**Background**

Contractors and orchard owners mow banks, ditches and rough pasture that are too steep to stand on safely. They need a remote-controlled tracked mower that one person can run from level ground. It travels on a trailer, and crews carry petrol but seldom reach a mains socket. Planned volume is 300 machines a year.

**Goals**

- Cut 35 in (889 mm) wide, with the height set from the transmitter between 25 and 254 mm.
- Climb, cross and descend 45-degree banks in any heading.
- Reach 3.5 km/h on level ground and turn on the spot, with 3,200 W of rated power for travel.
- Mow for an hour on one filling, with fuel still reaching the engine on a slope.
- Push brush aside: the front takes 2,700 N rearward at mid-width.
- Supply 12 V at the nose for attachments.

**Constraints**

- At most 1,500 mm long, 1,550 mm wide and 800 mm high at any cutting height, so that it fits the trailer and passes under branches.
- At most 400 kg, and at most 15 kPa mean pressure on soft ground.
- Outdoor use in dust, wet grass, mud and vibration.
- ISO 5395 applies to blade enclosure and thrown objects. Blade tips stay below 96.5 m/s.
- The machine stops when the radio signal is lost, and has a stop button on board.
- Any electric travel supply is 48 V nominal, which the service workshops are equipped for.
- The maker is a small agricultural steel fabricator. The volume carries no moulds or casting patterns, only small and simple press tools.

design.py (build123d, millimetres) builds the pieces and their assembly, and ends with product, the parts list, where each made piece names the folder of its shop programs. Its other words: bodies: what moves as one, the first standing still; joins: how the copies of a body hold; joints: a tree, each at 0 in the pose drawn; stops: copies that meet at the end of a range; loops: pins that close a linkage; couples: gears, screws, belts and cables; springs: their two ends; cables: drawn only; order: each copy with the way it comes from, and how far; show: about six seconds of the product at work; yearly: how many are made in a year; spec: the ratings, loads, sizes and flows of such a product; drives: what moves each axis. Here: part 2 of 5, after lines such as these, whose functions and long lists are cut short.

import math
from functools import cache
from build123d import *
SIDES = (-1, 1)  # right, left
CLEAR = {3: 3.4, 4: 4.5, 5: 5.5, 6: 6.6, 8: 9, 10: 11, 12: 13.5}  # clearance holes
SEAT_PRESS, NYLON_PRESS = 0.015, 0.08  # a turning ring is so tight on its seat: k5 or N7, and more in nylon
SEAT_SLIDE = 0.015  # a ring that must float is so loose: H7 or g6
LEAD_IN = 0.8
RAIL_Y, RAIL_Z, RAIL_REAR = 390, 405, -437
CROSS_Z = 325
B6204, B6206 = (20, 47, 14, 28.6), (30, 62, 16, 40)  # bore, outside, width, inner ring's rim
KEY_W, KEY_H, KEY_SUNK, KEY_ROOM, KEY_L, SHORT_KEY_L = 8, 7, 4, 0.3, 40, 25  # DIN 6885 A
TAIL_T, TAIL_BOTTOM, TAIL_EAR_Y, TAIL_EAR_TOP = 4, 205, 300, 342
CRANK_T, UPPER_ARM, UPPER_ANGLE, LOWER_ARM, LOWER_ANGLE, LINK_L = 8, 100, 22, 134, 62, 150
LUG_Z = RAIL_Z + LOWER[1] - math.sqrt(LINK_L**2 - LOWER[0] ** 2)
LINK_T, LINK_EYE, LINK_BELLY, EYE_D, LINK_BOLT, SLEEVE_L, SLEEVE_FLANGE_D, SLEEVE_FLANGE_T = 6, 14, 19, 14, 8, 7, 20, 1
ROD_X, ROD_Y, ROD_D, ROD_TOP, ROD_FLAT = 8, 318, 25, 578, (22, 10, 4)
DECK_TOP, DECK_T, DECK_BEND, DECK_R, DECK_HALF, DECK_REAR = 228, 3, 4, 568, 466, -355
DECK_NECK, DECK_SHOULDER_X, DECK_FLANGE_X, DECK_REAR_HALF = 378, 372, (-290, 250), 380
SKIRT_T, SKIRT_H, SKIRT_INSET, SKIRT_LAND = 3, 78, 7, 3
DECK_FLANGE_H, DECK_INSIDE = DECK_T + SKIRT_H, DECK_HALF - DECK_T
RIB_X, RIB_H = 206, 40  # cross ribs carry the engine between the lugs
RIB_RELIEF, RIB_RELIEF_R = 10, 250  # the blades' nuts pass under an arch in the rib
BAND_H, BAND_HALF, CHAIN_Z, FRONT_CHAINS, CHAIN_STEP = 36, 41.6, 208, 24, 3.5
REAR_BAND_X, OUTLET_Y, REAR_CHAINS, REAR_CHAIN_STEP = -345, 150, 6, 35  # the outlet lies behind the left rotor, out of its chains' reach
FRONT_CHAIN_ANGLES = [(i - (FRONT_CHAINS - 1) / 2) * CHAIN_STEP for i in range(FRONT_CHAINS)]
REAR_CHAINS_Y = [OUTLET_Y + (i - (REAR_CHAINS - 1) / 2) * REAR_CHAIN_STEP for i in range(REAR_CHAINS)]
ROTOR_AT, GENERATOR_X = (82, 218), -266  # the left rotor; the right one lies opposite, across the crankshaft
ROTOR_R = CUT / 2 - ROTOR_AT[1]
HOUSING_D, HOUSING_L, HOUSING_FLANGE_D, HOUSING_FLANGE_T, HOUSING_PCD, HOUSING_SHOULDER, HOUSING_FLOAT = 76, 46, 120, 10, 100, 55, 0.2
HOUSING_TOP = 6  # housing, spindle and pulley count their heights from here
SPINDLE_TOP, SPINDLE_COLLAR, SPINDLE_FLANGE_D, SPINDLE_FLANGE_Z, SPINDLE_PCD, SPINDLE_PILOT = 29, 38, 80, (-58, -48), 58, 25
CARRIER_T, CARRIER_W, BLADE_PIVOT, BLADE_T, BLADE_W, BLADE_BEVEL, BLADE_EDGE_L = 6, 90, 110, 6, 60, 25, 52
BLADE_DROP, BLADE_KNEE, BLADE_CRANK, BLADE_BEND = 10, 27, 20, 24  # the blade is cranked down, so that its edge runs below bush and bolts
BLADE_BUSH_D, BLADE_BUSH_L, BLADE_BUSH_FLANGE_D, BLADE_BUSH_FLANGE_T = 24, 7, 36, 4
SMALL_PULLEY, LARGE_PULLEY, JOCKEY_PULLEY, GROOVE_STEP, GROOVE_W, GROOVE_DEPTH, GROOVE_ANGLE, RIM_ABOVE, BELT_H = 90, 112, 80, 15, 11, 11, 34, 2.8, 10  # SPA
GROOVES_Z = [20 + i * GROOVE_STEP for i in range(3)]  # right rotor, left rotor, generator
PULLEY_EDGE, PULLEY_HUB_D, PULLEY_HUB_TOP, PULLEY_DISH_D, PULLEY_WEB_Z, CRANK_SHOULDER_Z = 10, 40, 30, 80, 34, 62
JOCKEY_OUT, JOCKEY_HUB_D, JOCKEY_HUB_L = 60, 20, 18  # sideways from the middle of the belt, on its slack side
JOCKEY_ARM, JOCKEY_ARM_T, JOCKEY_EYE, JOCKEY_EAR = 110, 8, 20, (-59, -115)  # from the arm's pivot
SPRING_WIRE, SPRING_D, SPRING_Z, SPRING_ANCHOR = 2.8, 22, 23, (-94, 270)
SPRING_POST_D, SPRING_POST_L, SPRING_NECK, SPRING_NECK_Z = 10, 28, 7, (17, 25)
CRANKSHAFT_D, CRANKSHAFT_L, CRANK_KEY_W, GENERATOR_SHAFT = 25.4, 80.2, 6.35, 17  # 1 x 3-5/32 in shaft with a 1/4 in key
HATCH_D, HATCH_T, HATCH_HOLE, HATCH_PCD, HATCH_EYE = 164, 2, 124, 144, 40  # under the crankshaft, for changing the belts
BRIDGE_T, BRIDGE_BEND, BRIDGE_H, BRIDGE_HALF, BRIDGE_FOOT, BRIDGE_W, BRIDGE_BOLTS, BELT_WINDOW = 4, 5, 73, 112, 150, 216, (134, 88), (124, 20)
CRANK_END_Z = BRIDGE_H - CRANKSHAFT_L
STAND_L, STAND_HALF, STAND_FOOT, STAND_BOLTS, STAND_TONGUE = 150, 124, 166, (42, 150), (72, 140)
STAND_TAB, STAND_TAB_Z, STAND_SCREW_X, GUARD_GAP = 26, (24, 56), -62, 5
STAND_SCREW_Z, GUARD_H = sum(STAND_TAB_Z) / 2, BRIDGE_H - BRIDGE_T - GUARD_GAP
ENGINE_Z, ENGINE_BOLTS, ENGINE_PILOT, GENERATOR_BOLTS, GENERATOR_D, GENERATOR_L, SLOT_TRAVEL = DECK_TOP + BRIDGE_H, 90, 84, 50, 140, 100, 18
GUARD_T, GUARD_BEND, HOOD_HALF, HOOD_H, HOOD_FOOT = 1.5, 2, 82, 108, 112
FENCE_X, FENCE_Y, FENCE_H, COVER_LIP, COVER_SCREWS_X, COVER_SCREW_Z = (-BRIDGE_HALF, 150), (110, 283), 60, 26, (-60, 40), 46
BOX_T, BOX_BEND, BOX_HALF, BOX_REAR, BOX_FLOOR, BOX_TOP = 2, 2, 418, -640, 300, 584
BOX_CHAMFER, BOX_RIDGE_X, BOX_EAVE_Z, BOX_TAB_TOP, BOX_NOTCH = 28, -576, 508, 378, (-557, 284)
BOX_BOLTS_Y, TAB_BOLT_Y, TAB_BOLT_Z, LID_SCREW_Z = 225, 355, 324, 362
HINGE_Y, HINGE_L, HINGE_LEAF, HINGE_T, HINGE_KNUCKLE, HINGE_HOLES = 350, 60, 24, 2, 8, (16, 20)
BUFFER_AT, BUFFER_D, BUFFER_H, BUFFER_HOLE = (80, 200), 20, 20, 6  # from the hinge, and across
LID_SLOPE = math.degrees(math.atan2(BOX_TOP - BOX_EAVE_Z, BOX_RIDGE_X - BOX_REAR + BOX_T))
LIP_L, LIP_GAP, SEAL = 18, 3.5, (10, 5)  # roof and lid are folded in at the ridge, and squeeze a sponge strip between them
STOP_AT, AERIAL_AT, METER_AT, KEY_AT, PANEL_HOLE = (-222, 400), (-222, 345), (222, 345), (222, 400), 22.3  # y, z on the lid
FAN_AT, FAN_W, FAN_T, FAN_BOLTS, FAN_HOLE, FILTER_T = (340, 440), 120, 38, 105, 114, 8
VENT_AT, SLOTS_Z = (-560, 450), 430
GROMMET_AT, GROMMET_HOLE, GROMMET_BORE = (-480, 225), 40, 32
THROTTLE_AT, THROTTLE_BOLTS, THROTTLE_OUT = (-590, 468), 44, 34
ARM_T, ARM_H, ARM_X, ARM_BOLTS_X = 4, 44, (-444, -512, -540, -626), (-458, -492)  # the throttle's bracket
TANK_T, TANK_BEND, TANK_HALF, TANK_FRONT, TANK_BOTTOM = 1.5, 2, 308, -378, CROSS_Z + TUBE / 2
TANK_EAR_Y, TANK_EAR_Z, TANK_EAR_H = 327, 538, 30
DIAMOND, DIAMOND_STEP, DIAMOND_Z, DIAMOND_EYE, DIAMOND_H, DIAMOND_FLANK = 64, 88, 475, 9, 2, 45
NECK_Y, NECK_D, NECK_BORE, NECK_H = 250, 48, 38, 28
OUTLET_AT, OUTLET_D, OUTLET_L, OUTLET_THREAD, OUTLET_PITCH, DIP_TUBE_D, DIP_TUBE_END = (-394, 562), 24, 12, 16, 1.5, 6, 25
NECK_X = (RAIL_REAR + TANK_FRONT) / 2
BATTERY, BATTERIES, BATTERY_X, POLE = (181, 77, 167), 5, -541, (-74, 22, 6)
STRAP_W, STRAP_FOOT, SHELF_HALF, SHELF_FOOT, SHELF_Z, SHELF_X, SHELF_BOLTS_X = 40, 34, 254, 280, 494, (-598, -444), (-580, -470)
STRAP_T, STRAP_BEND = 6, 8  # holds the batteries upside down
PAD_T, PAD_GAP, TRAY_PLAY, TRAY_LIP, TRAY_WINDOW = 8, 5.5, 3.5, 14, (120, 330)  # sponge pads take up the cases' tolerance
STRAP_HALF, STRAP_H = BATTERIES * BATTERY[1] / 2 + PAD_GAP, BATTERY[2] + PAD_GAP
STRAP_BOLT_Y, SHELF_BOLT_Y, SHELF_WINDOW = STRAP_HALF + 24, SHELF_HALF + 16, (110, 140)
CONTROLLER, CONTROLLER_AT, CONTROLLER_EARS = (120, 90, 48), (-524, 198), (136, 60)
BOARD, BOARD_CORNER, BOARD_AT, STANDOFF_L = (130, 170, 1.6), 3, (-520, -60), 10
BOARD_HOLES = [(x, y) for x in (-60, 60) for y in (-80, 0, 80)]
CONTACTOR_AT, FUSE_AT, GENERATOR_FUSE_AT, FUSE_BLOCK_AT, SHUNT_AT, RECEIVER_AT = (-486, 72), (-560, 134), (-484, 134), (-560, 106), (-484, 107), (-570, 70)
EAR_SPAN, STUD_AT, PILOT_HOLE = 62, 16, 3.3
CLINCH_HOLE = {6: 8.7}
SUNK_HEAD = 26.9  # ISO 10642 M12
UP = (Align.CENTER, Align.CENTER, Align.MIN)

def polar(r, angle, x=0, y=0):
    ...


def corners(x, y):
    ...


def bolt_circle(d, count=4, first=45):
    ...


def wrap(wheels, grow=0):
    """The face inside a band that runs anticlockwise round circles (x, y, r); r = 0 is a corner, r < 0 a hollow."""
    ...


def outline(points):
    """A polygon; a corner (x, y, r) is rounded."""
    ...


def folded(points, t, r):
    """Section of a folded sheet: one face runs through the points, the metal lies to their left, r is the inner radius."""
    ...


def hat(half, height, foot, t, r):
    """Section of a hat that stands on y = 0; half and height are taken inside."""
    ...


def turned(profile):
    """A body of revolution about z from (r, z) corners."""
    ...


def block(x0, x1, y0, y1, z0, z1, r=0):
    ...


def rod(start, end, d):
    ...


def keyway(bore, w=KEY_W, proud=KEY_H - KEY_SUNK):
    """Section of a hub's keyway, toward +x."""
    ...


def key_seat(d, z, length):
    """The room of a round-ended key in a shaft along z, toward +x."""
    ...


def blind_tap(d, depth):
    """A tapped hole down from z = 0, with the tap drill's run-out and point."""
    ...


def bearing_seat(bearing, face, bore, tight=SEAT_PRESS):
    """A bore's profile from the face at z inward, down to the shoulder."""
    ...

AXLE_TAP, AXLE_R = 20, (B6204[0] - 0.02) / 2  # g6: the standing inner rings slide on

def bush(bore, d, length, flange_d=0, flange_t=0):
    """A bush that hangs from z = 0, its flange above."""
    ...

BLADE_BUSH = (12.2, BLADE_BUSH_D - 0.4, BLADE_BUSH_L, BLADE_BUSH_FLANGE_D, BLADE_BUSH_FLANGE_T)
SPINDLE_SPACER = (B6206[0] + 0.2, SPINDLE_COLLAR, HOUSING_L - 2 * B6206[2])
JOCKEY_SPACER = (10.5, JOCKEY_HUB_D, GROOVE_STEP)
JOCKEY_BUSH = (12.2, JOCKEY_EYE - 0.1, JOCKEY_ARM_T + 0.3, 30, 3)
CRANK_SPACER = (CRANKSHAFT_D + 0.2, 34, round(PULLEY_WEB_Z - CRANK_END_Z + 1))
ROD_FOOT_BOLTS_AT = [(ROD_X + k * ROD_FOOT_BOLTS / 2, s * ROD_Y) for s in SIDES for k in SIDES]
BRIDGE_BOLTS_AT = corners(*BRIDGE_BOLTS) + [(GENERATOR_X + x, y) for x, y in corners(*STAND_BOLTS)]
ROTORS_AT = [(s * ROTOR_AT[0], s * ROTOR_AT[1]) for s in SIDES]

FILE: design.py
HOUSING_BOLTS_AT = [(x + dx, y + dy) for x, y in ROTORS_AT for dx, dy in bolt_circle(HOUSING_PCD)]
GENERATOR_BOLTS_AT = [(GENERATOR_X + x, y) for x, y in corners(GENERATOR_BOLTS, GENERATOR_BOLTS)]
HOOD_BOLTS = corners(STAND_L / 2 - 25, HOOD_FOOT - 12)
SLACK_SIDE = math.degrees(math.atan2(ROTOR_AT[1], ROTOR_AT[0])) + 90
JOCKEY_AT = polar(JOCKEY_OUT, SLACK_SIDE, ROTOR_AT[0] / 2, ROTOR_AT[1] / 2)
JOCKEY_PIVOT = (JOCKEY_AT[0], JOCKEY_AT[1] + JOCKEY_ARM)
SPRING_EAR = (JOCKEY_PIVOT[0] + JOCKEY_EAR[0], JOCKEY_PIVOT[1] + JOCKEY_EAR[1])
SPRING_SPAN = math.dist(SPRING_EAR, SPRING_ANCHOR)
HATCH_BOLTS_AT = bolt_circle(HATCH_PCD, 3, 0)


def make_deck_top():
    knee, (rear, front) = DECK_HALF - DECK_BEND - DECK_T, DECK_FLANGE_X
    half = [(DECK_R, -DECK_NECK), (DECK_R, DECK_NECK), (DECK_SHOULDER_X, DECK_NECK), (front + 6, knee), (rear - 6, knee), (DECK_REAR, DECK_REAR_HALF)]
    with BuildPart() as deck:
        with BuildSketch():
            add(outline(half + [(x, -y) for x, y in half[:1:-1]]))
            Circle(DECK_R, mode=Mode.INTERSECT)
        extrude(amount=-DECK_T)
        extrude(Plane.YZ.offset(rear) * folded([(DECK_HALF, -DECK_FLANGE_H), (DECK_HALF, 0), (-DECK_HALF, 0), (-DECK_HALF, -DECK_FLANGE_H)], DECK_T, DECK_BEND), front - rear)
        for d, places in ((HOUSING_D + 0.3, ROTORS_AT), (CLEAR[8], HOUSING_BOLTS_AT + BRIDGE_BOLTS_AT), (CLEAR[10], ROD_FOOT_BOLTS_AT), (32, [(ROD_X, s * ROD_Y) for s in SIDES]),
                          (CLEAR[12], [(s * JOCKEY_PIVOT[0], s * JOCKEY_PIVOT[1]) for s in SIDES]), (HATCH_HOLE, [(0, 0)]), (CLINCH_HOLE[6], HATCH_BOLTS_AT)):
            with Locations(*places):
                Hole(d / 2)
    return deck.part


def rolled(r, t, high, half_angle):
    """A strip rolled to the inner radius r, evenly about +x, standing on z = 0."""
    with BuildPart() as strip:
        revolve(Plane.XZ.rotated((0, 0, -half_angle)) * outline([(r, 0), (r + t, 0), (r + t, high), (r, high)]), Axis.Z, 2 * half_angle)
    return strip.part


def chain_holes(r, angles, z):
    return [rod((*polar(r - 10, a), z), (*polar(r + 10, a), z), CLEAR[8]) for a in angles]


def wall_notch(end, toward, z):
    """Takes the corner off a wall that butts on the deck's flange, for the flange's bend."""
    way = (Vector(toward) - Vector(end)).normalized()
    return Location(Plane((*end, z), x_dir=way, z_dir=(0, 0, 1))) * block(-10, 2 * DECK_BEND, -10, 10, -DECK_BEND - 1, DECK_BEND + 1)


SKIRT_LINE = [(math.sqrt((DECK_R - SKIRT_T) ** 2 - (DECK_NECK - SKIRT_LAND) ** 2), DECK_NECK - SKIRT_LAND), (DECK_SHOULDER_X - SKIRT_LAND, DECK_NECK - SKIRT_LAND),
              (DECK_FLANGE_X[1] - SKIRT_INSET, DECK_INSIDE)]
REAR_LINE = [(DECK_FLANGE_X[0] + SKIRT_INSET, DECK_INSIDE), (REAR_BAND_X, DECK_REAR_HALF)]


def make_skirt():  # from the chain band to the deck's flange, the same either way up
    with BuildPart() as skirt:
        extrude(folded(SKIRT_LINE, SKIRT_T, DECK_BEND), SKIRT_H / 2, both=True)
        add([wall_notch(SKIRT_LINE[2], SKIRT_LINE[1], s * SKIRT_H / 2) for s in SIDES], mode=Mode.SUBTRACT)
    return skirt.part


def make_rear_band():  # the deck's rear wall, hanging from z = 0
    line, outlet, z = REAR_LINE + [(x, -y) for x, y in REAR_LINE[::-1]], REAR_CHAINS * REAR_CHAIN_STEP, CHAIN_Z - DECK_TOP + DECK_T
    with BuildPart() as band:
        extrude(folded(line, SKIRT_T, DECK_BEND), SKIRT_H, dir=(0, 0, -1))
        add([wall_notch(line[0], line[1], 0), wall_notch(line[3], line[2], 0)], mode=Mode.SUBTRACT)
        with BuildSketch(Plane.YZ.offset(REAR_BAND_X)):
            with Locations((OUTLET_Y, -SKIRT_H)):
                RectangleRounded(outlet, 2 * (SKIRT_H - BAND_H), 8)
            with Locations(*[(y, z) for y in REAR_CHAINS_Y]):
                Circle(CLEAR[8] / 2)
        extrude(amount=SKIRT_T, mode=Mode.SUBTRACT)
    return band.part


def make_deck_rib():  # hangs from y = 0, the same either way round
    with BuildPart() as rib:
        with BuildSketch() as face:
            Rectangle(2 * DECK_INSIDE, RIB_H, align=(Align.CENTER, Align.MAX))
            chamfer(face.vertices().group_by(Axis.Y)[-1], DECK_BEND + 2)
            with Locations(*[(s * ROTOR_AT[1], RIB_RELIEF - RIB_H - RIB_RELIEF_R) for s in SIDES]):
                Circle(RIB_RELIEF_R, mode=Mode.SUBTRACT)
        extrude(amount=SKIRT_T / 2, both=True)
    return rib.part


def make_belt_hatch():
    with BuildPart() as hatch:
        with BuildSketch():
            Circle(HATCH_D / 2)
            Circle(HATCH_EYE / 2, mode=Mode.SUBTRACT)
            with Locations(*HATCH_BOLTS_AT):
                Circle(CLEAR[6] / 2, mode=Mode.SUBTRACT)
        extrude(amount=-HATCH_T)
    return hatch.part


def make_chain_band():
    with BuildPart() as band:
        add(rolled(DECK_R - SKIRT_T, SKIRT_T, BAND_H, BAND_HALF))
        add(chain_holes(DECK_R, FRONT_CHAIN_ANGLES, CHAIN_Z - DECK_TOP + DECK_T + BAND_H), mode=Mode.SUBTRACT)
    return band.part


def make_belt_fence():
    (near, far), (inner, outer) = FENCE_X, FENCE_Y
    with BuildPart() as fence:
        extrude(folded([(BRIDGE_HALF, inner), (far, inner), (far, outer), (near, outer), (near, inner)], BOX_T, BOX_BEND), FENCE_H, dir=(0, 0, 1))
        add(block(near, far, outer - 10, outer, FENCE_H - GUARD_BEND, FENCE_H), mode=Mode.SUBTRACT)  # clears the cover's bend
        add([rod((x, outer - BOX_T, COVER_SCREW_Z), (x, outer, COVER_SCREW_Z), CLINCH_HOLE[6]) for x in COVER_SCREWS_X], mode=Mode.SUBTRACT)
    return fence.part


def make_belt_cover():  # slides off along the fence
    outer, top = FENCE_Y[1] + GUARD_T, FENCE_H + GUARD_T
    with BuildPart() as cover:
        extrude(Plane.YZ.offset(FENCE_X[0]) * folded([(outer, top - COVER_LIP), (outer, top), (FENCE_Y[0], top)], GUARD_T, GUARD_BEND), FENCE_X[1] - FENCE_X[0])
        add([rod((x, FENCE_Y[1], COVER_SCREW_Z), (x, outer, COVER_SCREW_Z), CLEAR[6]) for x in COVER_SCREWS_X], mode=Mode.SUBTRACT)
    return cover.part


def make_jockey_spacer():
    return bush(*JOCKEY_SPACER)


def make_jockey_bush():
    return bush(*JOCKEY_BUSH)


def make_jockey_arm():  # about its pivot
    with BuildPart() as arm:
        with BuildSketch():
            add(wrap([(0, 0, 18), (-60, -44, -42), (*JOCKEY_EAR, 11), (0, -JOCKEY_ARM, 15)]))
            Circle(JOCKEY_EYE / 2, mode=Mode.SUBTRACT)
            with Locations((0, -JOCKEY_ARM)):
                Circle(10 / 2, mode=Mode.SUBTRACT)
            with Locations(JOCKEY_EAR):
                Circle(SPRING_POST_D / 2 + 0.1, mode=Mode.SUBTRACT)
        extrude(amount=JOCKEY_ARM_T)
    return arm.part


def make_spring_post():
    r, neck, (low, high) = SPRING_POST_D / 2, SPRING_NECK / 2, SPRING_NECK_Z
    with BuildPart() as post:
        add(turned([(0, 0), (r, 0), (r, low), (neck, low), (neck, high), (r, high), (r, SPRING_POST_L - LEAD_IN), (r - LEAD_IN, SPRING_POST_L), (0, SPRING_POST_L)]))
    return post.part


def make_deck_lug():
    with BuildPart() as lug:
        with BuildSketch():
            add(wrap([(-24, DECK_TOP - LUG_Z, 0), (24, DECK_TOP - LUG_Z, 0), (0, 0, LINK_EYE)]))
            Circle(LINK_BOLT / 2, mode=Mode.SUBTRACT)
        extrude(amount=CRANK_T / 2, both=True)
    return lug.part


HOUSING_FLANGE_Z = (-HOUSING_TOP - DECK_T - HOUSING_FLANGE_T, -HOUSING_TOP - DECK_T)


def make_spindle_housing():
    r, flange, (under, over) = HOUSING_D / 2, HOUSING_FLANGE_D / 2, HOUSING_FLANGE_Z
    seat = bearing_seat(B6206, 0, HOUSING_SHOULDER, -SEAT_SLIDE)
    lower = [(a, -HOUSING_L - z + HOUSING_FLOAT * (z == -B6206[2])) for a, z in seat[::-1]]  # deeper, so that its bearing floats
    with BuildPart() as housing:
        add(turned([(r - LEAD_IN, -HOUSING_L), (r, LEAD_IN - HOUSING_L), (r, under), (flange, under), (flange, over), (r, over), (r, -LEAD_IN), (r - LEAD_IN, 0),
                    *seat, *lower]))
        with Locations(*bolt_circle(HOUSING_PCD)):
            Hole(8 / 2)
    return housing.part


SPINDLE_KEY_Z = PULLEY_HUB_TOP / 2


def make_spindle():
    r, flange, pilot, (low, high) = (B6206[0] + SEAT_PRESS) / 2, SPINDLE_FLANGE_D / 2, SPINDLE_PILOT / 2, SPINDLE_FLANGE_Z
    slim, step = (B6206[0] - SEAT_SLIDE) / 2, B6206[2] - HOUSING_L  # only the lower bearing is pressed on; the upper one is clamped by the pulley
    with BuildPart() as spindle:
        add(turned([(0, low - 5), (pilot - LEAD_IN, low - 5), (pilot, low - 5 + LEAD_IN), (pilot, low), (flange, low), (flange, high), (SPINDLE_COLLAR / 2, high), (SPINDLE_COLLAR / 2, -HOUSING_L),
                    (r, -HOUSING_L), (r, step), (slim, step + 1), (slim, SPINDLE_TOP - LEAD_IN), (slim - LEAD_IN, SPINDLE_TOP), (0, SPINDLE_TOP)]))
        add(key_seat(B6206[0], SPINDLE_KEY_Z, SHORT_KEY_L), mode=Mode.SUBTRACT)
        with Locations((0, 0, SPINDLE_TOP)):
            add(blind_tap(10, AXLE_TAP + 4), mode=Mode.SUBTRACT)
        with Locations(*bolt_circle(SPINDLE_PCD)):
            Hole(10 / 2)
    return spindle.part


def make_spindle_spacer():
    return bush(*SPINDLE_SPACER)


def groove_half(above):
    """Half the width of an SPA groove, so far above the pitch line."""
    return GROOVE_W / 2 + above * math.tan(math.radians(GROOVE_ANGLE / 2))


def grooved_rim(d, grooves):
    rim, root = d / 2 + RIM_ABOVE, d / 2 - GROOVE_DEPTH
    wide, narrow = groove_half(RIM_ABOVE), groove_half(-GROOVE_DEPTH)
    return [(rim, grooves[0] - PULLEY_EDGE), *[p for z in grooves for p in ((rim, z - wide), (root, z - narrow), (root, z + narrow), (rim, z + wide))], (rim, grooves[-1] + PULLEY_EDGE)]


def make_engine_pulley():
    rim, bore, boss, dish = grooved_rim(LARGE_PULLEY, GROOVES_Z), CRANKSHAFT_D / 2 + 0.01, PULLEY_HUB_D / 2, PULLEY_DISH_D / 2
    low, high, top = rim[0][1], rim[-1][1], CRANK_SHOULDER_Z
    with BuildPart() as pulley:
        add(turned([*rim, (boss, high), (boss, top), (bore + LEAD_IN, top), (bore, top - LEAD_IN), (bore, PULLEY_WEB_Z), (dish, PULLEY_WEB_Z), (dish, low)]))
        extrude(keyway(CRANKSHAFT_D, CRANK_KEY_W, CRANK_KEY_W / 2), top, mode=Mode.SUBTRACT)
    return pulley.part


def make_crank_spacer():  # between the end washer and the engine's pulley
    return bush(*CRANK_SPACER)


SPINDLE_GROOVES_Z = [z - HOUSING_TOP for z in GROOVES_Z[:2]]


def make_spindle_pulley():  # each side uses one of its two grooves
    rim, bore = grooved_rim(LARGE_PULLEY, SPINDLE_GROOVES_Z), B6206[0] / 2 + 0.02
    low, high = rim[0][1], rim[-1][1]
    with BuildPart() as pulley:
        add(turned([*rim, (PULLEY_DISH_D / 2, high), (PULLEY_DISH_D / 2, PULLEY_HUB_TOP), (bore, PULLEY_HUB_TOP), (bore, LEAD_IN), (bore + LEAD_IN, 0), (PULLEY_HUB_D / 2, 0), (PULLEY_HUB_D / 2, low)]))
        extrude(keyway(B6206[0]), high, mode=Mode.SUBTRACT)
    return pulley.part


def make_blade_carrier():
    with BuildPart() as carrier:
        with BuildSketch():
            add(wrap([(BLADE_PIVOT, 0, BLADE_W / 2), (0, 0, CARRIER_W / 2), (-BLADE_PIVOT, 0, BLADE_W / 2), (0, 0, CARRIER_W / 2)]))
            Circle(SPINDLE_PILOT / 2 + 0.1, mode=Mode.SUBTRACT)
            with Locations(*bolt_circle(SPINDLE_PCD)):
                Circle(CLEAR[10] / 2, mode=Mode.SUBTRACT)
            with GridLocations(2 * BLADE_PIVOT, 0, 2, 1):
                Circle(12.3 / 2, mode=Mode.SUBTRACT)
        extrude(amount=CARRIER_T)
    return carrier.part


BLADE_TIP = math.sqrt(ROTOR_R**2 - (BLADE_W / 2) ** 2) - BLADE_PIVOT


def make_blade():  # swings on its bush, and has an edge on each side
    run, foot = (BLADE_T + 1) / math.tan(math.radians(BLADE_BEVEL)), BLADE_KNEE + BLADE_DROP / math.tan(math.radians(BLADE_CRANK))
    with BuildPart() as blade:
        extrude(Plane.XZ * folded([(-BLADE_W, BLADE_DROP), (BLADE_KNEE, BLADE_DROP), (foot, 0), (BLADE_TIP, 0)], BLADE_T, BLADE_BEND), BLADE_W / 2, both=True)
        with BuildSketch():
            Rectangle(BLADE_W, BLADE_W, align=(Align.MAX, Align.CENTER))
            Circle(BLADE_W / 2, mode=Mode.SUBTRACT)
            Circle(BLADE_BUSH_D / 2)
        extrude(amount=BLADE_DROP + BLADE_T, mode=Mode.SUBTRACT)
        with BuildSketch(Plane.YZ.offset(BLADE_TIP - BLADE_EDGE_L)):
            for s in SIDES:
                add(outline([(s * BLADE_W / 2, 0), (s * BLADE_W / 2, BLADE_T + 1), (s * (BLADE_W / 2 - run), BLADE_T + 1)]))
        extrude(amount=BLADE_EDGE_L, mode=Mode.SUBTRACT)
    return blade.part


def make_blade_bush():  # its flange shields the bolt's countersunk head
    with BuildPart() as body:
        add(bush(*BLADE_BUSH))
        with Locations((0, 0, BLADE_BUSH_FLANGE_T)):
            CounterSinkHole(BLADE_BUSH[0] / 2, SUNK_HEAD / 2, counter_sink_angle=90)
    return body.part


def make_engine_bridge():  # open to both sides for the cutters' belts
    with BuildPart() as bridge:
        extrude(Plane.XZ * hat(BRIDGE_HALF - BRIDGE_T, BRIDGE_H - BRIDGE_T, BRIDGE_FOOT, BRIDGE_T, BRIDGE_BEND), BRIDGE_W / 2, both=True)
        with BuildSketch():
            Circle(ENGINE_PILOT / 2)
            with Locations(*corners(ENGINE_BOLTS, ENGINE_BOLTS), *corners(*BRIDGE_BOLTS)):
                Circle(CLEAR[8] / 2)
        extrude(amount=BRIDGE_H, mode=Mode.SUBTRACT)
        with BuildSketch(Plane.YZ):  # for the generator's belt
            with Locations((0, GROOVES_Z[-1])):
                RectangleRounded(*BELT_WINDOW, 6)
        extrude(amount=-BRIDGE_FOOT, mode=Mode.SUBTRACT)
    return bridge.part


def make_generator_stand():  # the generator slides in its slots to tighten the belt
    with BuildPart() as stand:
        extrude(Plane.YZ * hat(STAND_HALF - BRIDGE_T, BRIDGE_H - BRIDGE_T, STAND_FOOT, BRIDGE_T, BRIDGE_BEND), STAND_L / 2, both=True)
        with BuildSketch(Plane.XY.offset(BRIDGE_H)):  # a tongue covers the belt
            with Locations((STAND_L / 2, 0)):
                RectangleRounded(2 * STAND_TONGUE[0], STAND_TONGUE[1], 8)
        extrude(amount=-BRIDGE_T)
        with BuildSketch():
            SlotCenterToCenter(SLOT_TRAVEL, SMALL_PULLEY + 2 * RIM_ABOVE + 5)
            with Locations(*corners(GENERATOR_BOLTS, GENERATOR_BOLTS)):
                SlotCenterToCenter(SLOT_TRAVEL, CLEAR[8])
            with Locations(*corners(*STAND_BOLTS)):
                Circle(CLEAR[8] / 2)
            with Locations(*HOOD_BOLTS):
                Circle(CLINCH_HOLE[6] / 2)
        extrude(amount=BRIDGE_H, mode=Mode.SUBTRACT)
        with Locations(Pos(STAND_SCREW_X, 0, STAND_SCREW_Z) * Rot(90, 0, 0)):
            Hole(CLINCH_HOLE[6] / 2)
    return stand.part


def make_belt_guard():  # closes a side of the generator's belt under the stand's tongue, the same either way up
    x, y = STAND_L / 2 - 2 * BOX_T, STAND_TONGUE[1] / 2 - 2 * BOX_T
    with BuildPart() as guard:
        extrude(folded([(x, STAND_HALF - BRIDGE_T - BRIDGE_BEND), (x, y), (STAND_L / 2 + STAND_TONGUE[0], y)], BOX_T, BOX_BEND), GUARD_H / 2, both=True)
    return guard.part


def make_stand_cover():  # closes the stand's back, and comes off for the generator's bolts
    back, half = -STAND_L / 2 - GUARD_BEND, STAND_HALF
    with BuildPart() as cover:
        extrude(Plane.XY.offset(2) * folded([(back + STAND_TAB, -half), (back, -half), (back, half), (back + STAND_TAB, half)], GUARD_T, GUARD_BEND), BRIDGE_H - 4, dir=(0, 0, 1))
        add([block(back - GUARD_T, 0, s * (half - 2 * GUARD_BEND), s * 2 * half, *z) for s in SIDES for z in ((0, STAND_TAB_Z[0]), (STAND_TAB_Z[1], BRIDGE_H))], mode=Mode.SUBTRACT)
        with Locations(Pos(STAND_SCREW_X, 0, STAND_SCREW_Z) * Rot(90, 0, 0)):
            Hole(CLEAR[6] / 2, 2 * half)
    return cover.part

def make_generator_hood():
    with BuildPart() as hood:
        extrude(Plane.YZ * hat(HOOD_HALF, HOOD_H, HOOD_FOOT, GUARD_T, GUARD_BEND), STAND_L / 2, both=True)
        with Locations(*HOOD_BOLTS):
            Hole(CLEAR[6] / 2)
        with BuildSketch(Plane.XZ):  # vents
            with Locations((0, HOOD_H / 2)):
                with GridLocations(16, 42, 8, 2):
                    SlotOverall(34, 6, rotation=90)
        extrude(amount=-HOOD_FOOT, mode=Mode.SUBTRACT)
    return hood.part


# ---------------------------------------------------------------- rear box and tank

BOX_OUTLINE = [(BOX_REAR, BOX_FLOOR), (RAIL_REAR, BOX_FLOOR), (RAIL_REAR, BOX_TOP - BOX_CHAMFER), (RAIL_REAR - BOX_CHAMFER, BOX_TOP), (BOX_RIDGE_X, BOX_TOP)]
LIP_ANGLE, LIP_BACK = LID_SLOPE / 2 - 90, LIP_GAP / 2 / math.cos(math.radians(LID_SLOPE / 2))
ROOF_EDGE, LID_EDGE = (BOX_RIDGE_X + LIP_BACK, BOX_TOP), polar(LIP_BACK, 180 + LID_SLOPE, BOX_RIDGE_X, BOX_TOP)
HINGE_PIN = (BOX_RIDGE_X - HINGE_KNUCKLE / 2 * math.tan(math.radians(LID_SLOPE / 2)), BOX_TOP + HINGE_KNUCKLE / 2)
HINGES = [Pos(HINGE_PIN[0], s * HINGE_Y, HINGE_PIN[1]) for s in SIDES]
LID_LEAF = Rot(0, -LID_SLOPE, 0) * Rot(0, 0, 180)
LEAF_HOLES = [Pos(HINGE_HOLES[0], s * HINGE_HOLES[1], HINGE_T - HINGE_KNUCKLE / 2) for s in SIDES]
BOX_RIVETS, LID_RIVETS = ([hinge * leaf * hole for hinge in HINGES for hole in LEAF_HOLES] for leaf in (Pos(), LID_LEAF))
RIVET_HOLE = 4.1
BUFFERS = [Pos(HINGE_PIN[0], s * BUFFER_AT[1], HINGE_PIN[1]) * LID_LEAF * Pos(BUFFER_AT[0], 0, -HINGE_KNUCKLE / 2) for s in SIDES]
BUFFER_EDGE = (BUFFER_AT[0] - BUFFER_D / 2, BUFFER_H - HINGE_KNUCKLE / 2)  # lands on the box's top, past the lid's balance
LID_OPEN = round(180 + LID_SLOPE - math.degrees(math.atan2(*BUFFER_EDGE[::-1]) - math.asin(HINGE_KNUCKLE / 2 / math.hypot(*BUFFER_EDGE))), 1)
FLOOR_BOLTS_AT = [(BATTERY_X, s * STRAP_BOLT_Y) for s in SIDES] + [(x, s * SHELF_BOLT_Y) for s in SIDES for x in SHELF_BOLTS_X]


def make_box_body():
    with BuildPart() as box:
        extrude(Plane.XZ * folded([(BOX_REAR, BOX_TAB_TOP), *BOX_OUTLINE[:-1], ROOF_EDGE, polar(LIP_L, LIP_ANGLE, *ROOF_EDGE)], BOX_T, BOX_BEND), BOX_HALF, both=True)
        add(block(BOX_REAR, BOX_REAR + 7, -TAIL_EAR_Y, TAIL_EAR_Y, BOX_FLOOR, BOX_TAB_TOP), mode=Mode.SUBTRACT)  # the batteries slide in here
        add(block(BOX_REAR - TAIL_T, BOX_REAR + 7, 4 - TAIL_EAR_Y, TAIL_EAR_Y - 4, BOX_FLOOR, BOX_FLOOR + BOX_T))  # lies on the tail plate
        add([block(BOX_NOTCH[0], RAIL_REAR, s * BOX_NOTCH[1], s * BOX_HALF, BOX_FLOOR, BOX_FLOOR + 12) for s in SIDES], mode=Mode.SUBTRACT)  # for the motors
        with BuildSketch(Plane.XY.offset(BOX_FLOOR)):
            with Locations(*FLOOR_BOLTS_AT):
                Circle(CLEAR[6] / 2)
            with Locations(*[(GROMMET_AT[0], s * GROMMET_AT[1]) for s in SIDES]):
                Circle(GROMMET_HOLE / 2)
        extrude(amount=BOX_T, mode=Mode.SUBTRACT)
        for x, holes in ((RAIL_REAR - BOX_T, ((BOX_BOLTS_Y, CROSS_Z, CLEAR[8]), (TANK_EAR_Y, TANK_EAR_Z, CLINCH_HOLE[6]))),
                         (BOX_REAR, ((TAB_BOLT_Y, TAB_BOLT_Z, CLEAR[8]), (TAB_BOLT_Y, LID_SCREW_Z, CLINCH_HOLE[6])))):
            add([rod((x, s * y, z), (x + BOX_T, s * y, z), d) for y, z, d in holes for s in SIDES], mode=Mode.SUBTRACT)
        with Locations(*BOX_RIVETS):
            Hole(RIVET_HOLE / 2, 6)
    return box.part


def make_right_box_side():
    with BuildPart() as side:
        with BuildSketch():
            add(outline([*BOX_OUTLINE, (BOX_REAR, BOX_EAVE_Z)]))
            with Locations(*[(x, THROTTLE_AT[1]) for x in ARM_BOLTS_X]):
                Circle(CLINCH_HOLE[6] / 2, mode=Mode.SUBTRACT)
        extrude(amount=BOX_T / 2, both=True)
    return side.part


def make_left_box_side():
    with BuildPart() as side:
        with BuildSketch():
            add(outline([*BOX_OUTLINE, (BOX_REAR, BOX_EAVE_Z)]))
            with Locations(VENT_AT):
                with PolarLocations(0, 12):  # a rosette lets the cooling air out
                    add(wrap([(15, 0, 2), (32, 0, 5.5)]), mode=Mode.SUBTRACT)
        extrude(amount=BOX_T / 2, both=True)
    return side.part


def make_throttle_bracket():  # from the box's right side
    out = ARM_T - THROTTLE_OUT
    with BuildPart() as bracket:
        extrude(folded(list(zip(ARM_X, (0, 0, out, out))), ARM_T, ARM_T), ARM_H / 2, both=True)
        with BuildSketch(Plane.XZ):
            with Locations(*[(x, 0) for x in (*ARM_BOLTS_X, *[THROTTLE_AT[0] + s * THROTTLE_BOLTS / 2 for s in SIDES])]):
                Circle(CLEAR[6] / 2)
        extrude(amount=THROTTLE_OUT, mode=Mode.SUBTRACT)
    return bracket.part


def make_lid():
    rear = BOX_REAR - BOX_T
    with BuildPart() as lid:
        extrude(Plane.XZ * folded([polar(LIP_L, LIP_ANGLE, *LID_EDGE), LID_EDGE, (rear, BOX_EAVE_Z), (rear, BOX_FLOOR + BOX_T + 1)], BOX_T, BOX_BEND), BOX_HALF - 0.5, both=True)
        with BuildSketch(Plane.YZ.offset(rear)):
            with Locations(*[(s * BOX_HALF, BOX_FLOOR) for s in SIDES]):
                RectangleRounded(2 * (BOX_HALF - TAIL_EAR_Y + 3), 2 * (TAIL_EAR_TOP - BOX_FLOOR + 3), 5)
            with Locations(*[(s * TAB_BOLT_Y, LID_SCREW_Z) for s in SIDES]):
                Circle(CLEAR[6] / 2)
            with Locations(STOP_AT, AERIAL_AT, METER_AT, KEY_AT):
                Circle(PANEL_HOLE / 2)
            with Locations(*[(s * FAN_AT[0], FAN_AT[1]) for s in SIDES]):
                Circle(FAN_HOLE / 2)
                with GridLocations(FAN_BOLTS, FAN_BOLTS, 2, 2):
                    Circle(5.8 / 2)
            with Locations((0, SLOTS_Z)):  # the cooling air's outlet
                with GridLocations(14, 0, 20, 1):
                    SlotOverall(70, 5, rotation=90)
        extrude(amount=BOX_T, mode=Mode.SUBTRACT)
        with Locations(*LID_RIVETS):
            Hole(RIVET_HOLE / 2, 6)
        with Locations(*BUFFERS):
            Hole(BUFFER_HOLE / 2, 6)
    return lid.part


def make_battery_tray():  # stays in the box: the batteries are lifted over its lip one by one
    half = BATTERY[0] / 2 + TRAY_PLAY + BOX_T
    with BuildPart() as tray:
        extrude(Plane.XZ * folded([(-half, TRAY_LIP), (-half, 0), (half, 0), (half, TRAY_LIP)], BOX_T, BOX_BEND), STRAP_HALF, both=True)
        Box(STRAP_W, 2 * (STRAP_HALF + STRAP_FOOT + 2), BOX_T, align=UP)
        with GridLocations(0, 2 * STRAP_BOLT_Y, 1, 2):
            Hole(CLEAR[6] / 2)
        with BuildSketch():
            RectangleRounded(*TRAY_WINDOW, 15)
        extrude(amount=BOX_T, mode=Mode.SUBTRACT)
    return tray.part


def make_battery_strap():
    with BuildPart() as strap:
        extrude(Plane.YZ * hat(STRAP_HALF, STRAP_H, STRAP_HALF + STRAP_FOOT + 2, STRAP_T, STRAP_BEND), STRAP_W / 2, both=True)
        with GridLocations(0, 2 * STRAP_BOLT_Y, 1, 2):
            Hole(CLINCH_HOLE[6] / 2)
    return strap.part


SHELF_SCREWS_AT = [(CONTROLLER_AT[0] + x, s * CONTROLLER_AT[1] + y) for s in SIDES for x, y in corners(CONTROLLER_EARS[0] / 2, CONTROLLER_EARS[1] / 2)] + [
    (x + s * EAR_SPAN / 2, y) for x, y in (CONTACTOR_AT, FUSE_AT, GENERATOR_FUSE_AT, FUSE_BLOCK_AT, SHUNT_AT) for s in SIDES]
STANDOFFS_AT = [(BOARD_AT[0] + x, BOARD_AT[1] + y) for x, y in BOARD_HOLES]
SHELF_TOP = SHELF_Z + BOX_T


def make_shelf():
    floor = BOX_FLOOR + BOX_T
    with BuildPart() as shelf:
        extrude(Plane.YZ.offset(SHELF_X[0]) * hat(SHELF_HALF, SHELF_Z - floor, SHELF_FOOT, BOX_T, BOX_BEND), SHELF_X[1] - SHELF_X[0])
        for d, places in ((CLINCH_HOLE[6], FLOOR_BOLTS_AT[2:]), (PILOT_HOLE, SHELF_SCREWS_AT), (4.2, STANDOFFS_AT)):
            with Locations(*places):
                Hole(d / 2, SHELF_Z)
        with BuildSketch(Plane.XZ):  # lets the cooling air on to the batteries
            with Locations((sum(SHELF_X) / 2, (SHELF_Z - floor) / 2)):
                RectangleRounded(*SHELF_WINDOW, 15)
        extrude(amount=SHELF_FOOT, both=True, mode=Mode.SUBTRACT)
    return shelf.part


def make_control_board():
    with BuildPart() as board:
        with BuildSketch():
            RectangleRounded(*BOARD[:2], BOARD_CORNER)
            with Locations(*BOARD_HOLES):
                Circle(3.2 / 2, mode=Mode.SUBTRACT)
        extrude(amount=BOARD[2])
    return board.part


TANK_OUTLINE = [(TANK_FRONT - TANK_T, BOX_TOP), (RAIL_REAR, BOX_TOP), (RAIL_REAR, TANK_BOTTOM), (TANK_FRONT - TANK_T, TANK_BOTTOM)]
TANK_MIDDLE = (BOX_TOP + TANK_BOTTOM) / 2


def make_tank_shell():
    with BuildPart() as shell:
        extrude(Plane.XZ * folded(TANK_OUTLINE, TANK_T, TANK_BEND), TANK_HALF - TANK_T, both=True)
        with Locations((NECK_X, NECK_Y, BOX_TOP)):
            Hole(NECK_BORE / 2, 5)
    return shell.part


def make_tank_end():
    with BuildPart() as end:
        extrude(outline([(*p, (TANK_BEND + TANK_T) * (p[0] == RAIL_REAR)) for p in TANK_OUTLINE]), TANK_T / 2, both=True)
    return end.part


def make_outlet_end():
    with BuildPart() as end:
        add(make_tank_end())
        with Locations(OUTLET_AT):
            Hole(OUTLET_THREAD / 2 + 0.5)
    return end.part


def diamond_bead(z, shrink):
    """The room under three interlocked diamonds that rise from z."""
    run = DIAMOND_H / math.tan(math.radians(DIAMOND_FLANK)) * math.sqrt(2)
    with BuildPart() as bead:
        for k in (-1, 0, 1):
            at = (k * DIAMOND_STEP, DIAMOND_Z - TANK_MIDDLE)
            loft([Plane((*at, z + up)) * outline(bolt_circle(2 * (DIAMOND - shrink - less), first=0)) for up, less in ((0, 0), (DIAMOND_H, run))], ruled=True)
        for s in SIDES:
            at = (s * DIAMOND_STEP / 2, DIAMOND_Z - TANK_MIDDLE)
            loft([Plane((*at, z + up)) * outline(bolt_circle(2 * (DIAMOND_EYE - run + shrink + more), first=0)) for up, more in ((0, 0), (DIAMOND_H, run))], ruled=True, mode=Mode.SUBTRACT)
    return bead.part


DIAMOND_INSET = TANK_T * math.tan(math.radians(DIAMOND_FLANK / 2)) * math.sqrt(2)


def make_tank_front():
    with BuildPart() as front:
        Box(2 * TANK_HALF, BOX_TOP - TANK_BOTTOM, TANK_T, align=UP)
        add(diamond_bead(TANK_T, 0))  # stiffens the wide face
        add(diamond_bead(0, DIAMOND_INSET), mode=Mode.SUBTRACT)
    return front.part


def make_tank_ear():
    reach = TANK_EAR_Y - TANK_HALF
    with BuildPart() as ear:
        with BuildSketch():
            add(wrap([(-reach, TANK_EAR_H / 2, 0), (-reach, -TANK_EAR_H / 2, 0), (0, 0, TANK_EAR_H / 2 - 2)]))
            Circle(CLEAR[6] / 2, mode=Mode.SUBTRACT)
        extrude(amount=SKIRT_T)
    return ear.part


NECK_PITCH, NECK_THREAD = 2, 12


def make_tank_neck():
    r, relief, foot = NECK_D / 2, NECK_D / 2 - 1.5, NECK_H - NECK_THREAD
    with BuildPart() as neck:
        add(turned([(NECK_BORE / 2, 0), (r, 0), (r, foot - 4), (relief, foot - 4), (relief, foot), (r, foot), (r, NECK_H - 1.5), (relief, NECK_H), (NECK_BORE / 2, NECK_H)]))
    return neck.part


def make_tank_outlet():  # boss for the dip tube's M16 x 1.5 fitting
    with BuildPart() as outlet:
        Cylinder(OUTLET_D / 2, OUTLET_L, align=UP)
        Hole(OUTLET_THREAD / 2)
    return outlet.part


# ---------------------------------------------------------------- bought: the engine, in the machine's coordinates

SHROUD_R, SHROUD_NOSE_HALF, SHROUD_CORNER, SHROUD_BOTTOM = 158, 116, 52, 441
SHROUD_ROWS = [(SHROUD_BOTTOM, 0, 318), (470, 0, 321), (498, 3, 314), (520, 10, 294), (535, 22, 258), (543, 40, 200)]  # z, drawn in by, nose
SPINE_ROWS = [(452, 76, 322), (474, 76, 326), (502, 74, 319), (525, 72, 299), (541, 70, 262), (551, 68, 190)]  # z, half width, nose
COLLAR_R, COLLAR_TOP, GRILLE_R, GRILLE_TOP = 121, 560, 107, 586
CYLINDER_Y, CYLINDER_Z, HEAD_X = 22, 386, 312
FUEL_PUMP = (48, 136, 400)
MUFFLER, MUFFLER_OUTLET, MUFFLER_EAR = (132, 304, -166, -86, 280, 398), (176, 338), (-81, 339)
STAYS_X, STAY_Y, STAY_Z = (154, 282), -182, 374  # the cage is screwed to the muffler
STARTER_AT, STARTER_R, STARTER_NECK = (54, -156), 36, (390, 444)
VOLUTE, SOLENOID_AT, FILLER_TUBE = (-15, -6), (-2, 464), ((-66, 78, 335), (-140, 162, 480))
VALVE_FACE = Plane((HEAD_X, CYLINDER_Y, CYLINDER_Z), x_dir=(0, 1, 0), z_dir=(1, 0, 0))
SHROUD_BOSSES = [Plane((x, y, 452), z_dir=(0, math.copysign(1, y), 0)) for x, y in ((122, -152), (-72, -160), (-72, 148))]
STARTER_BOSSES = [Plane((*polar(STARTER_R + 5, a, *STARTER_AT), 434), z_dir=(*polar(1, a), 0)) for a in (-5, -95)]
ENGINE_SCREWS = [*SHROUD_BOSSES, *STARTER_BOSSES, *[VALVE_FACE.offset(4).shift_origin((HEAD_X + 4, CYLINDER_Y + y, CYLINDER_Z + z)) for y, z in corners(57, 46)],
                 *[Plane((*polar(GRILLE_R + 6, a), COLLAR_TOP + 3)) for a in (-42, 55, 145, 215)], *[Plane((x, STAY_Y, STAY_Z), z_dir=(0, -1, 0)) for x in STAYS_X],
                 *[Plane((x, MUFFLER[2], z), z_dir=(0, -1, 0)) for x, z in (polar(30, a, *MUFFLER_OUTLET) for a in (135, -30))], Plane((MUFFLER[1], *MUFFLER_EAR), z_dir=(1, 0, 0))]


def shroud_body():
    with BuildPart() as body:
        loft([Plane.XY.offset(z) * wrap([(nose - SHROUD_CORNER + less, s * (SHROUD_NOSE_HALF - SHROUD_CORNER), SHROUD_CORNER - less) for s in SIDES] + [(*VOLUTE, SHROUD_R - less)])
              for z, less, nose in SHROUD_ROWS])
    return body.part


def make_engine_shroud():
    with BuildPart() as spine:
        loft([Plane.XY.offset(z) * outline([(40, -half - 14), (nose, -half, 14), (nose, half, 14), (40, half + 14)]) for z, half, nose in SPINE_ROWS])
    with BuildPart() as recesses:  # the label's field, and flutes down the nose
        add(block(144, 268, -56, 56, 530, 560))
        with GridLocations(0, 20, 1, 6):
            add(block(276, 340, -7.5, 7.5, 496, 560))
        add(Pos(-1.6, 0, -1.6) * spine.part, mode=Mode.SUBTRACT)
    with BuildPart() as shroud:
        add([shroud_body(), spine.part, turned([(0, 520), (COLLAR_R + 14, 520), (COLLAR_R, 546), (COLLAR_R, COLLAR_TOP, 4), (0, COLLAR_TOP)])])
        add([rod(boss.origin, boss.offset(-26).origin, 18) for boss in SHROUD_BOSSES])
        add(recesses.part, mode=Mode.SUBTRACT)
        add(rod((*STARTER_AT, SHROUD_BOTTOM), (*STARTER_AT, 540), 2 * STARTER_R + 5), mode=Mode.SUBTRACT)
        add(rod((0, 0, SHROUD_BOTTOM), (0, 0, COLLAR_TOP), 2 * GRILLE_R - 14), mode=Mode.SUBTRACT)
        add(rod((0, 0, SHROUD_BOTTOM), (0, 0, 510), 226), mode=Mode.SUBTRACT)
    return shroud.part


def make_engine_grille():
    with BuildPart() as grille:
        add(turned([(0, GRILLE_TOP + 2), (GRILLE_R, GRILLE_TOP - 2, 4), (GRILLE_R, COLLAR_TOP + 3), (GRILLE_R + 12, COLLAR_TOP + 3), (GRILLE_R + 12, COLLAR_TOP),
                    (GRILLE_R - 4, COLLAR_TOP), (GRILLE_R - 4, GRILLE_TOP - 6), (0, GRILLE_TOP - 2)]))
        with BuildSketch(Plane.XY.offset(COLLAR_TOP)):
            for r in range(GRILLE_R - 7, 24, -10):
                Circle(r)
                Circle(r - 6.5, mode=Mode.SUBTRACT)
            with PolarLocations(0, 8):
                Rectangle(2 * GRILLE_R, 3, rotation=11, mode=Mode.SUBTRACT)
                Rectangle(2 * GRILLE_R, 3, rotation=33.5, mode=Mode.SUBTRACT)
        extrude(amount=40, mode=Mode.SUBTRACT)
        with Locations((0, 0, COLLAR_TOP + 12)):
            with PolarLocations(GRILLE_R - 1, 60):
                Box(8, 5, 13, mode=Mode.SUBTRACT)
    return grille.part


def make_engine_block():
    with BuildPart() as case:
        with BuildSketch(Plane.XY.offset(ENGINE_Z)):
            Circle(118)
            with Locations(*corners(ENGINE_BOLTS, ENGINE_BOLTS)):
                Circle(16)
        extrude(amount=30)
        add(rod((0, 0, ENGINE_Z), (0, 0, SHROUD_BOTTOM), 232))
        add(rod((0, 0, ENGINE_Z - 4), (0, 0, ENGINE_Z), ENGINE_PILOT - 0.4))
        add(block(90, HEAD_X, CYLINDER_Y - 50, CYLINDER_Y + 50, CYLINDER_Z - 46, CYLINDER_Z + 46))
        add([block(x, x + 3, CYLINDER_Y - 72, CYLINDER_Y + 72, CYLINDER_Z - 66, SHROUD_BOTTOM) for x in range(128, 290, 12)])  # cooling fins
        add(rod((268, CYLINDER_Y, 372), (268, MUFFLER[3], 372), 30))  # exhaust port
        add(rod((250, CYLINDER_Y, 385), (250, 140, 385), 34))  # inlet
        add(block(222, 278, 122, 178, 345, 408, 8))  # carburettor
        add(rod((-30, 100, 345), (-45, 185, 345), 68))  # oil filter
        add(rod(*FILLER_TUBE, 24))
        add(rod((FUEL_PUMP[0], 90, FUEL_PUMP[2]), Vector(FUEL_PUMP) + (0, 12, 0), 56))  # fuel pump
        add(block(STARTER_AT[0] - 25, STARTER_AT[0] + 25, STARTER_AT[1] + STARTER_R, -80, 395, 435))
        add(block(SOLENOID_AT[0] - 12, SOLENOID_AT[0] + 12, -166, -100, 426, 438))  # carries the solenoid
        add(rod((0, 0, ENGINE_Z - 4), (0, 0, SHROUD_BOTTOM), 35.06), mode=Mode.SUBTRACT)
        add(rod((0, 0, ENGINE_Z + 22), (0, 0, SHROUD_BOTTOM - 16), 180), mode=Mode.SUBTRACT)
        with Locations(*[Pos(x, y, ENGINE_Z) * Rot(180, 0, 0) for x, y in corners(ENGINE_BOLTS, ENGINE_BOLTS)]):
            add(blind_tap(8, 22), mode=Mode.SUBTRACT)
    return case.part


def make_engine_crankshaft():  # with its flywheel, fan and key
    r, end, shoulder = CRANKSHAFT_D / 2, DECK_TOP + CRANK_END_Z, DECK_TOP + CRANK_SHOULDER_Z
    low, high = ENGINE_Z + 22.2, SHROUD_BOTTOM - 16.2
    with BuildPart() as crank:
        add(turned([(0, end), (r, end), (r, shoulder), (17.5, shoulder), (17.5, low), (70, low), (70, low + 26), (17.5, low + 26), (17.5, high - 26), (70, high - 26), (70, high),
                    (17.5, high), (17.5, SHROUD_BOTTOM + 8), (105, SHROUD_BOTTOM + 8), (105, 498), (20, 498), (20, 545), (0, 545)]))
        with Locations((0, 0, 498)):
            with PolarLocations(62, 12):
                Box(52, 3, 46, align=UP)
        add(block(r - 3, r + CRANK_KEY_W / 2, -CRANK_KEY_W / 2, CRANK_KEY_W / 2, DECK_TOP + PULLEY_WEB_Z + 1, shoulder - 2))
        add(rod((0, 0, end), (0, 0, end + 32), 11.1), mode=Mode.SUBTRACT)
    return crank.part


def make_engine_valve_cover():
    with BuildPart() as cover:
        with BuildSketch(VALVE_FACE):
            RectangleRounded(128, 106, 8)
        extrude(amount=4)
        loft([VALVE_FACE.offset(x) * outline([(*p, 9) for p in corners(*half)]) for x, half in ((4, (53, 42)), (22, (52, 40)), (33, (50, 32)))], ruled=True)
    return cover.part


def make_engine_screws():  # the heads of its covers' screws
    with BuildPart() as head:
        Cylinder(5.5, 1.2, align=UP)
        add(hexagon(8, 5.5))
    return head.part


def make_engine_muffler():
    (x0, x1, y0, y1, z0, z1), (x, z), (ear_y, ear_z) = MUFFLER, MUFFLER_OUTLET, MUFFLER_EAR
    with BuildPart() as muffler:
        add(block(*MUFFLER, 16))
        add(block(x0 - 4, x1 + 4, y1 - 24, y1 - 21, z0 - 4, z1 + 4))  # seam
        add(block(x1 - 3, x1, y1 - 22, ear_y + 10, ear_z - 36, ear_z + 14))
        add([block(x0 + 20, x1 - 20, y, y + 9, z1 - 6, z1 + 3, 2.5) for y in (y0 + 18, y0 + 36)])
        add(rod((x, y0 + 1, z), (x, y0 - 9, z), 46))  # outlet
        add(rod((x, y0 + 8, z), (x, y0 - 9, z), 34), mode=Mode.SUBTRACT)
    return muffler.part


def make_engine_cage():
    x0, x1, y0, y1, z0, z1 = (v + d for v, d in zip(MUFFLER, (-14, 14, -14, 6, -6, 14)))
    wire, bend = 3.2, 16
    paths = [[(x0, y1, z), (x0, y0, z), (x1, y0, z), (x1, y1, z)] for z in range(z0 + 8, z1 - 10, 23)]
    paths += [[(x, y0 + 2, z0), (x, y0 + 2, z1), (x, y1, z1)] for x in (x0 + 24, x1 - 60, x1 - 50, x1 - 22)]
    paths += [[(x0 + 2, y, z0), (x0 + 2, y, z1 - 2), (x1 - 2, y, z1 - 2), (x1 - 2, y, z0)] for y in (y0 + 24, y0 + 58, y1 - 6)]
    with BuildPart() as cage:
        for points in paths:
            with BuildLine(mode=Mode.PRIVATE) as path:
                FilletPolyline(*points, radius=bend)
            line = path.wire()
            sweep(Plane(line @ 0, z_dir=line % 0) * Face(Wire.make_circle(wire / 2)), line)
        add([rod((x, STAY_Y, STAY_Z), (x, MUFFLER[2], STAY_Z), 8) for x in STAYS_X])
    return cage.part


def make_engine_starter():
    with BuildPart() as starter:
        with Locations((*STARTER_AT, 0)):
            add(turned([(0, 303), (STARTER_R - 2, 303, 5), (STARTER_R - 2, 316), (STARTER_R - 4, 316), (STARTER_R - 4, STARTER_NECK[0]), (0, STARTER_NECK[0])]))
        add(rod((*STARTER_AT, 322), (*polar(STARTER_R + 6, -90, *STARTER_AT), 322), 9))  # its terminal
    return starter.part


def make_engine_starter_neck():
    low, high = STARTER_NECK
    with BuildPart() as neck:
        with Locations((*STARTER_AT, 0)):
            add(turned([(0, low), (STARTER_R, low), (STARTER_R, low + 12), (STARTER_R - 2, low + 14), (STARTER_R - 2, high - 22), (STARTER_R, high - 20), (STARTER_R, high), (0, high)]))
        add([rod(boss.origin, boss.offset(-12).origin, 14) for boss in STARTER_BOSSES])
    return neck.part


def make_engine_starter_cap():
    with BuildPart() as cap:
        with Locations((*STARTER_AT, 0)):
            add(turned([(0, STARTER_NECK[1]), (STARTER_R + 2, STARTER_NECK[1]), (STARTER_R + 2, 494, 10), (21, 526, 6), (0, 526)]))
    return cap.part


def make_engine_solenoid():
    x, z = SOLENOID_AT
    with BuildPart() as solenoid:
        add([block(x - 12, x + 12, -169, -166, 426, z + 26, 1), rod((x, -168, z), (x, -200, z), 30)])
        add([rod((x + s * 8, -200, z), (x + s * 8, -212, z), 8) for s in SIDES])
    return solenoid.part


def make_engine_plug():
    with BuildPart() as plug:
        add(block(SOLENOID_AT[0] - 8, SOLENOID_AT[0] + 14, -204, -180, SOLENOID_AT[1] - 27, SOLENOID_AT[1] - 15, 1.5))
    return plug.part


def make_engine_air_cleaner():
    plan = [(256, 160, 40), (120, 170, 30), (120, 140, 26), (256, 126, 26)]
    with BuildPart() as cleaner:
        loft([Plane.XY.offset(z) * wrap(plan, -less) for z, less in ((408, 8), (436, 0), (486, 1), (508, 8), (520, 20))])
        extrude(Plane.XY.offset(446) * wrap(plan, 3), 5)  # the lid's rim
        add([rod((268, 164, 480), (268, 164, 518), 40), block(264, 272, 148, 180, 514, 532, 3)])  # knob
        add([block(128, 232, y, y + 5, 512, 523, 2) for y in (140, 152, 164)])
        add(shroud_body(), mode=Mode.SUBTRACT)
    return cleaner.part


def make_engine_oil_cap():
    foot, mouth = map(Vector, FILLER_TUBE)
    with BuildPart() as cap:
        add(rod(mouth, mouth + (mouth - foot).normalized() * 18, 38))
    return cap.part


# ---------------------------------------------------------------- bought: drives

def make_generator_case():
    r = GENERATOR_D / 2
    with BuildPart() as case:
        add(turned([(GENERATOR_SHAFT / 2 + 0.03, 0), (r + 8, 0), (r + 8, 22), (r, 22), (r, GENERATOR_L, 10), (0, GENERATOR_L), (0, GENERATOR_L - 8),
                    (GENERATOR_SHAFT / 2 + 0.03, GENERATOR_L - 8), (GENERATOR_SHAFT / 2 + 0.03, 80), (46, 80), (46, 18), (GENERATOR_SHAFT / 2 + 0.03, 18)]))
        with Locations((0, 0, 56)):
            with PolarLocations(r, 18):
                Box(10, 8, 50, mode=Mode.SUBTRACT)
        add(block(-r - 8, -r + 12, -14, 14, 60, 90, 2))  # plug of its regulator
        with Locations(*[Pos(x, y) * Rot(180, 0, 0) for x, y in corners(GENERATOR_BOLTS, GENERATOR_BOLTS)]):
            add(blind_tap(8, 18), mode=Mode.SUBTRACT)
    return case.part


def make_generator_rotor():  # with its pulley
    r, rim = GENERATOR_SHAFT / 2, grooved_rim(SMALL_PULLEY, [GROOVES_Z[-1] - BRIDGE_H])
    with BuildPart() as rotor:
        add(turned([(0, rim[0][1]), *rim, (r, rim[-1][1]), (r, 18.2), (45, 18.2), (45, 79.8), (r, 79.8), (r, GENERATOR_L - 9), (0, GENERATOR_L - 9)]))
    return rotor.part


def v_belt(*wheels):
    """An XPA belt round the engine's pulley and, anticlockwise, the other wheels (x, y, pitch radius)."""
    line = wrap([(0, 0, LARGE_PULLEY / 2), *wheels]).outer_wire()
    start, way, inside = line @ 0, line % 0, RIM_ABOVE - BELT_H
    out = way.cross(Vector(0, 0, 1)) * math.copysign(1, way.cross(Vector(0, 0, 1)).dot(start - Vector(wheels[0][:2]) / 2))
    section = outline([(RIM_ABOVE, -groove_half(RIM_ABOVE)), (RIM_ABOVE, groove_half(RIM_ABOVE)), (inside, groove_half(inside)), (inside, -groove_half(inside))])
    with BuildPart() as belt:
        sweep(Plane(start, x_dir=out, z_dir=way) * section, line)
    return belt.part


def make_cutter_belt():
    return v_belt((*ROTOR_AT, LARGE_PULLEY / 2), (*JOCKEY_AT, JOCKEY_PULLEY / 2))


def make_generator_belt():
    return v_belt((GENERATOR_X, 0, SMALL_PULLEY / 2))


def make_jockey_hub():
    return make_ring(10, JOCKEY_HUB_D, JOCKEY_HUB_L)


def make_jockey_sheave():
    bore, half, rim = JOCKEY_HUB_D / 2 + 0.05, GROOVE_STEP / 2 - 1.5, [(r, max(-GROOVE_STEP / 2, min(GROOVE_STEP / 2, z))) for r, z in grooved_rim(JOCKEY_PULLEY, [0])]
    with BuildPart() as sheave:
        add(turned([(bore, -half), (20, -half), (24, rim[0][1]), *rim, (24, rim[-1][1]), (20, half), (bore, half)]))
    return sheave.part


def make_jockey_spring():  # stretched along x between two posts, a loop round each
    wire, r = SPRING_WIRE / 2, (SPRING_D - SPRING_WIRE) / 2
    eye = r - wire - SPRING_NECK / 2
    with BuildPart() as spring:
        with BuildSketch(Plane.YZ.offset(eye + r)):
            Circle(r + wire)
            Circle(r - wire, mode=Mode.SUBTRACT)
        extrude(amount=SPRING_SPAN - 2 * (eye + r))
        for x, way in ((eye, 1), (SPRING_SPAN - eye, -1)):
            with Locations((x, 0)):
                Torus(r, wire)
            add(block(x + way * (r - 1), x + way * (r + 2), -r, r, -1, 1))
    return spring.part
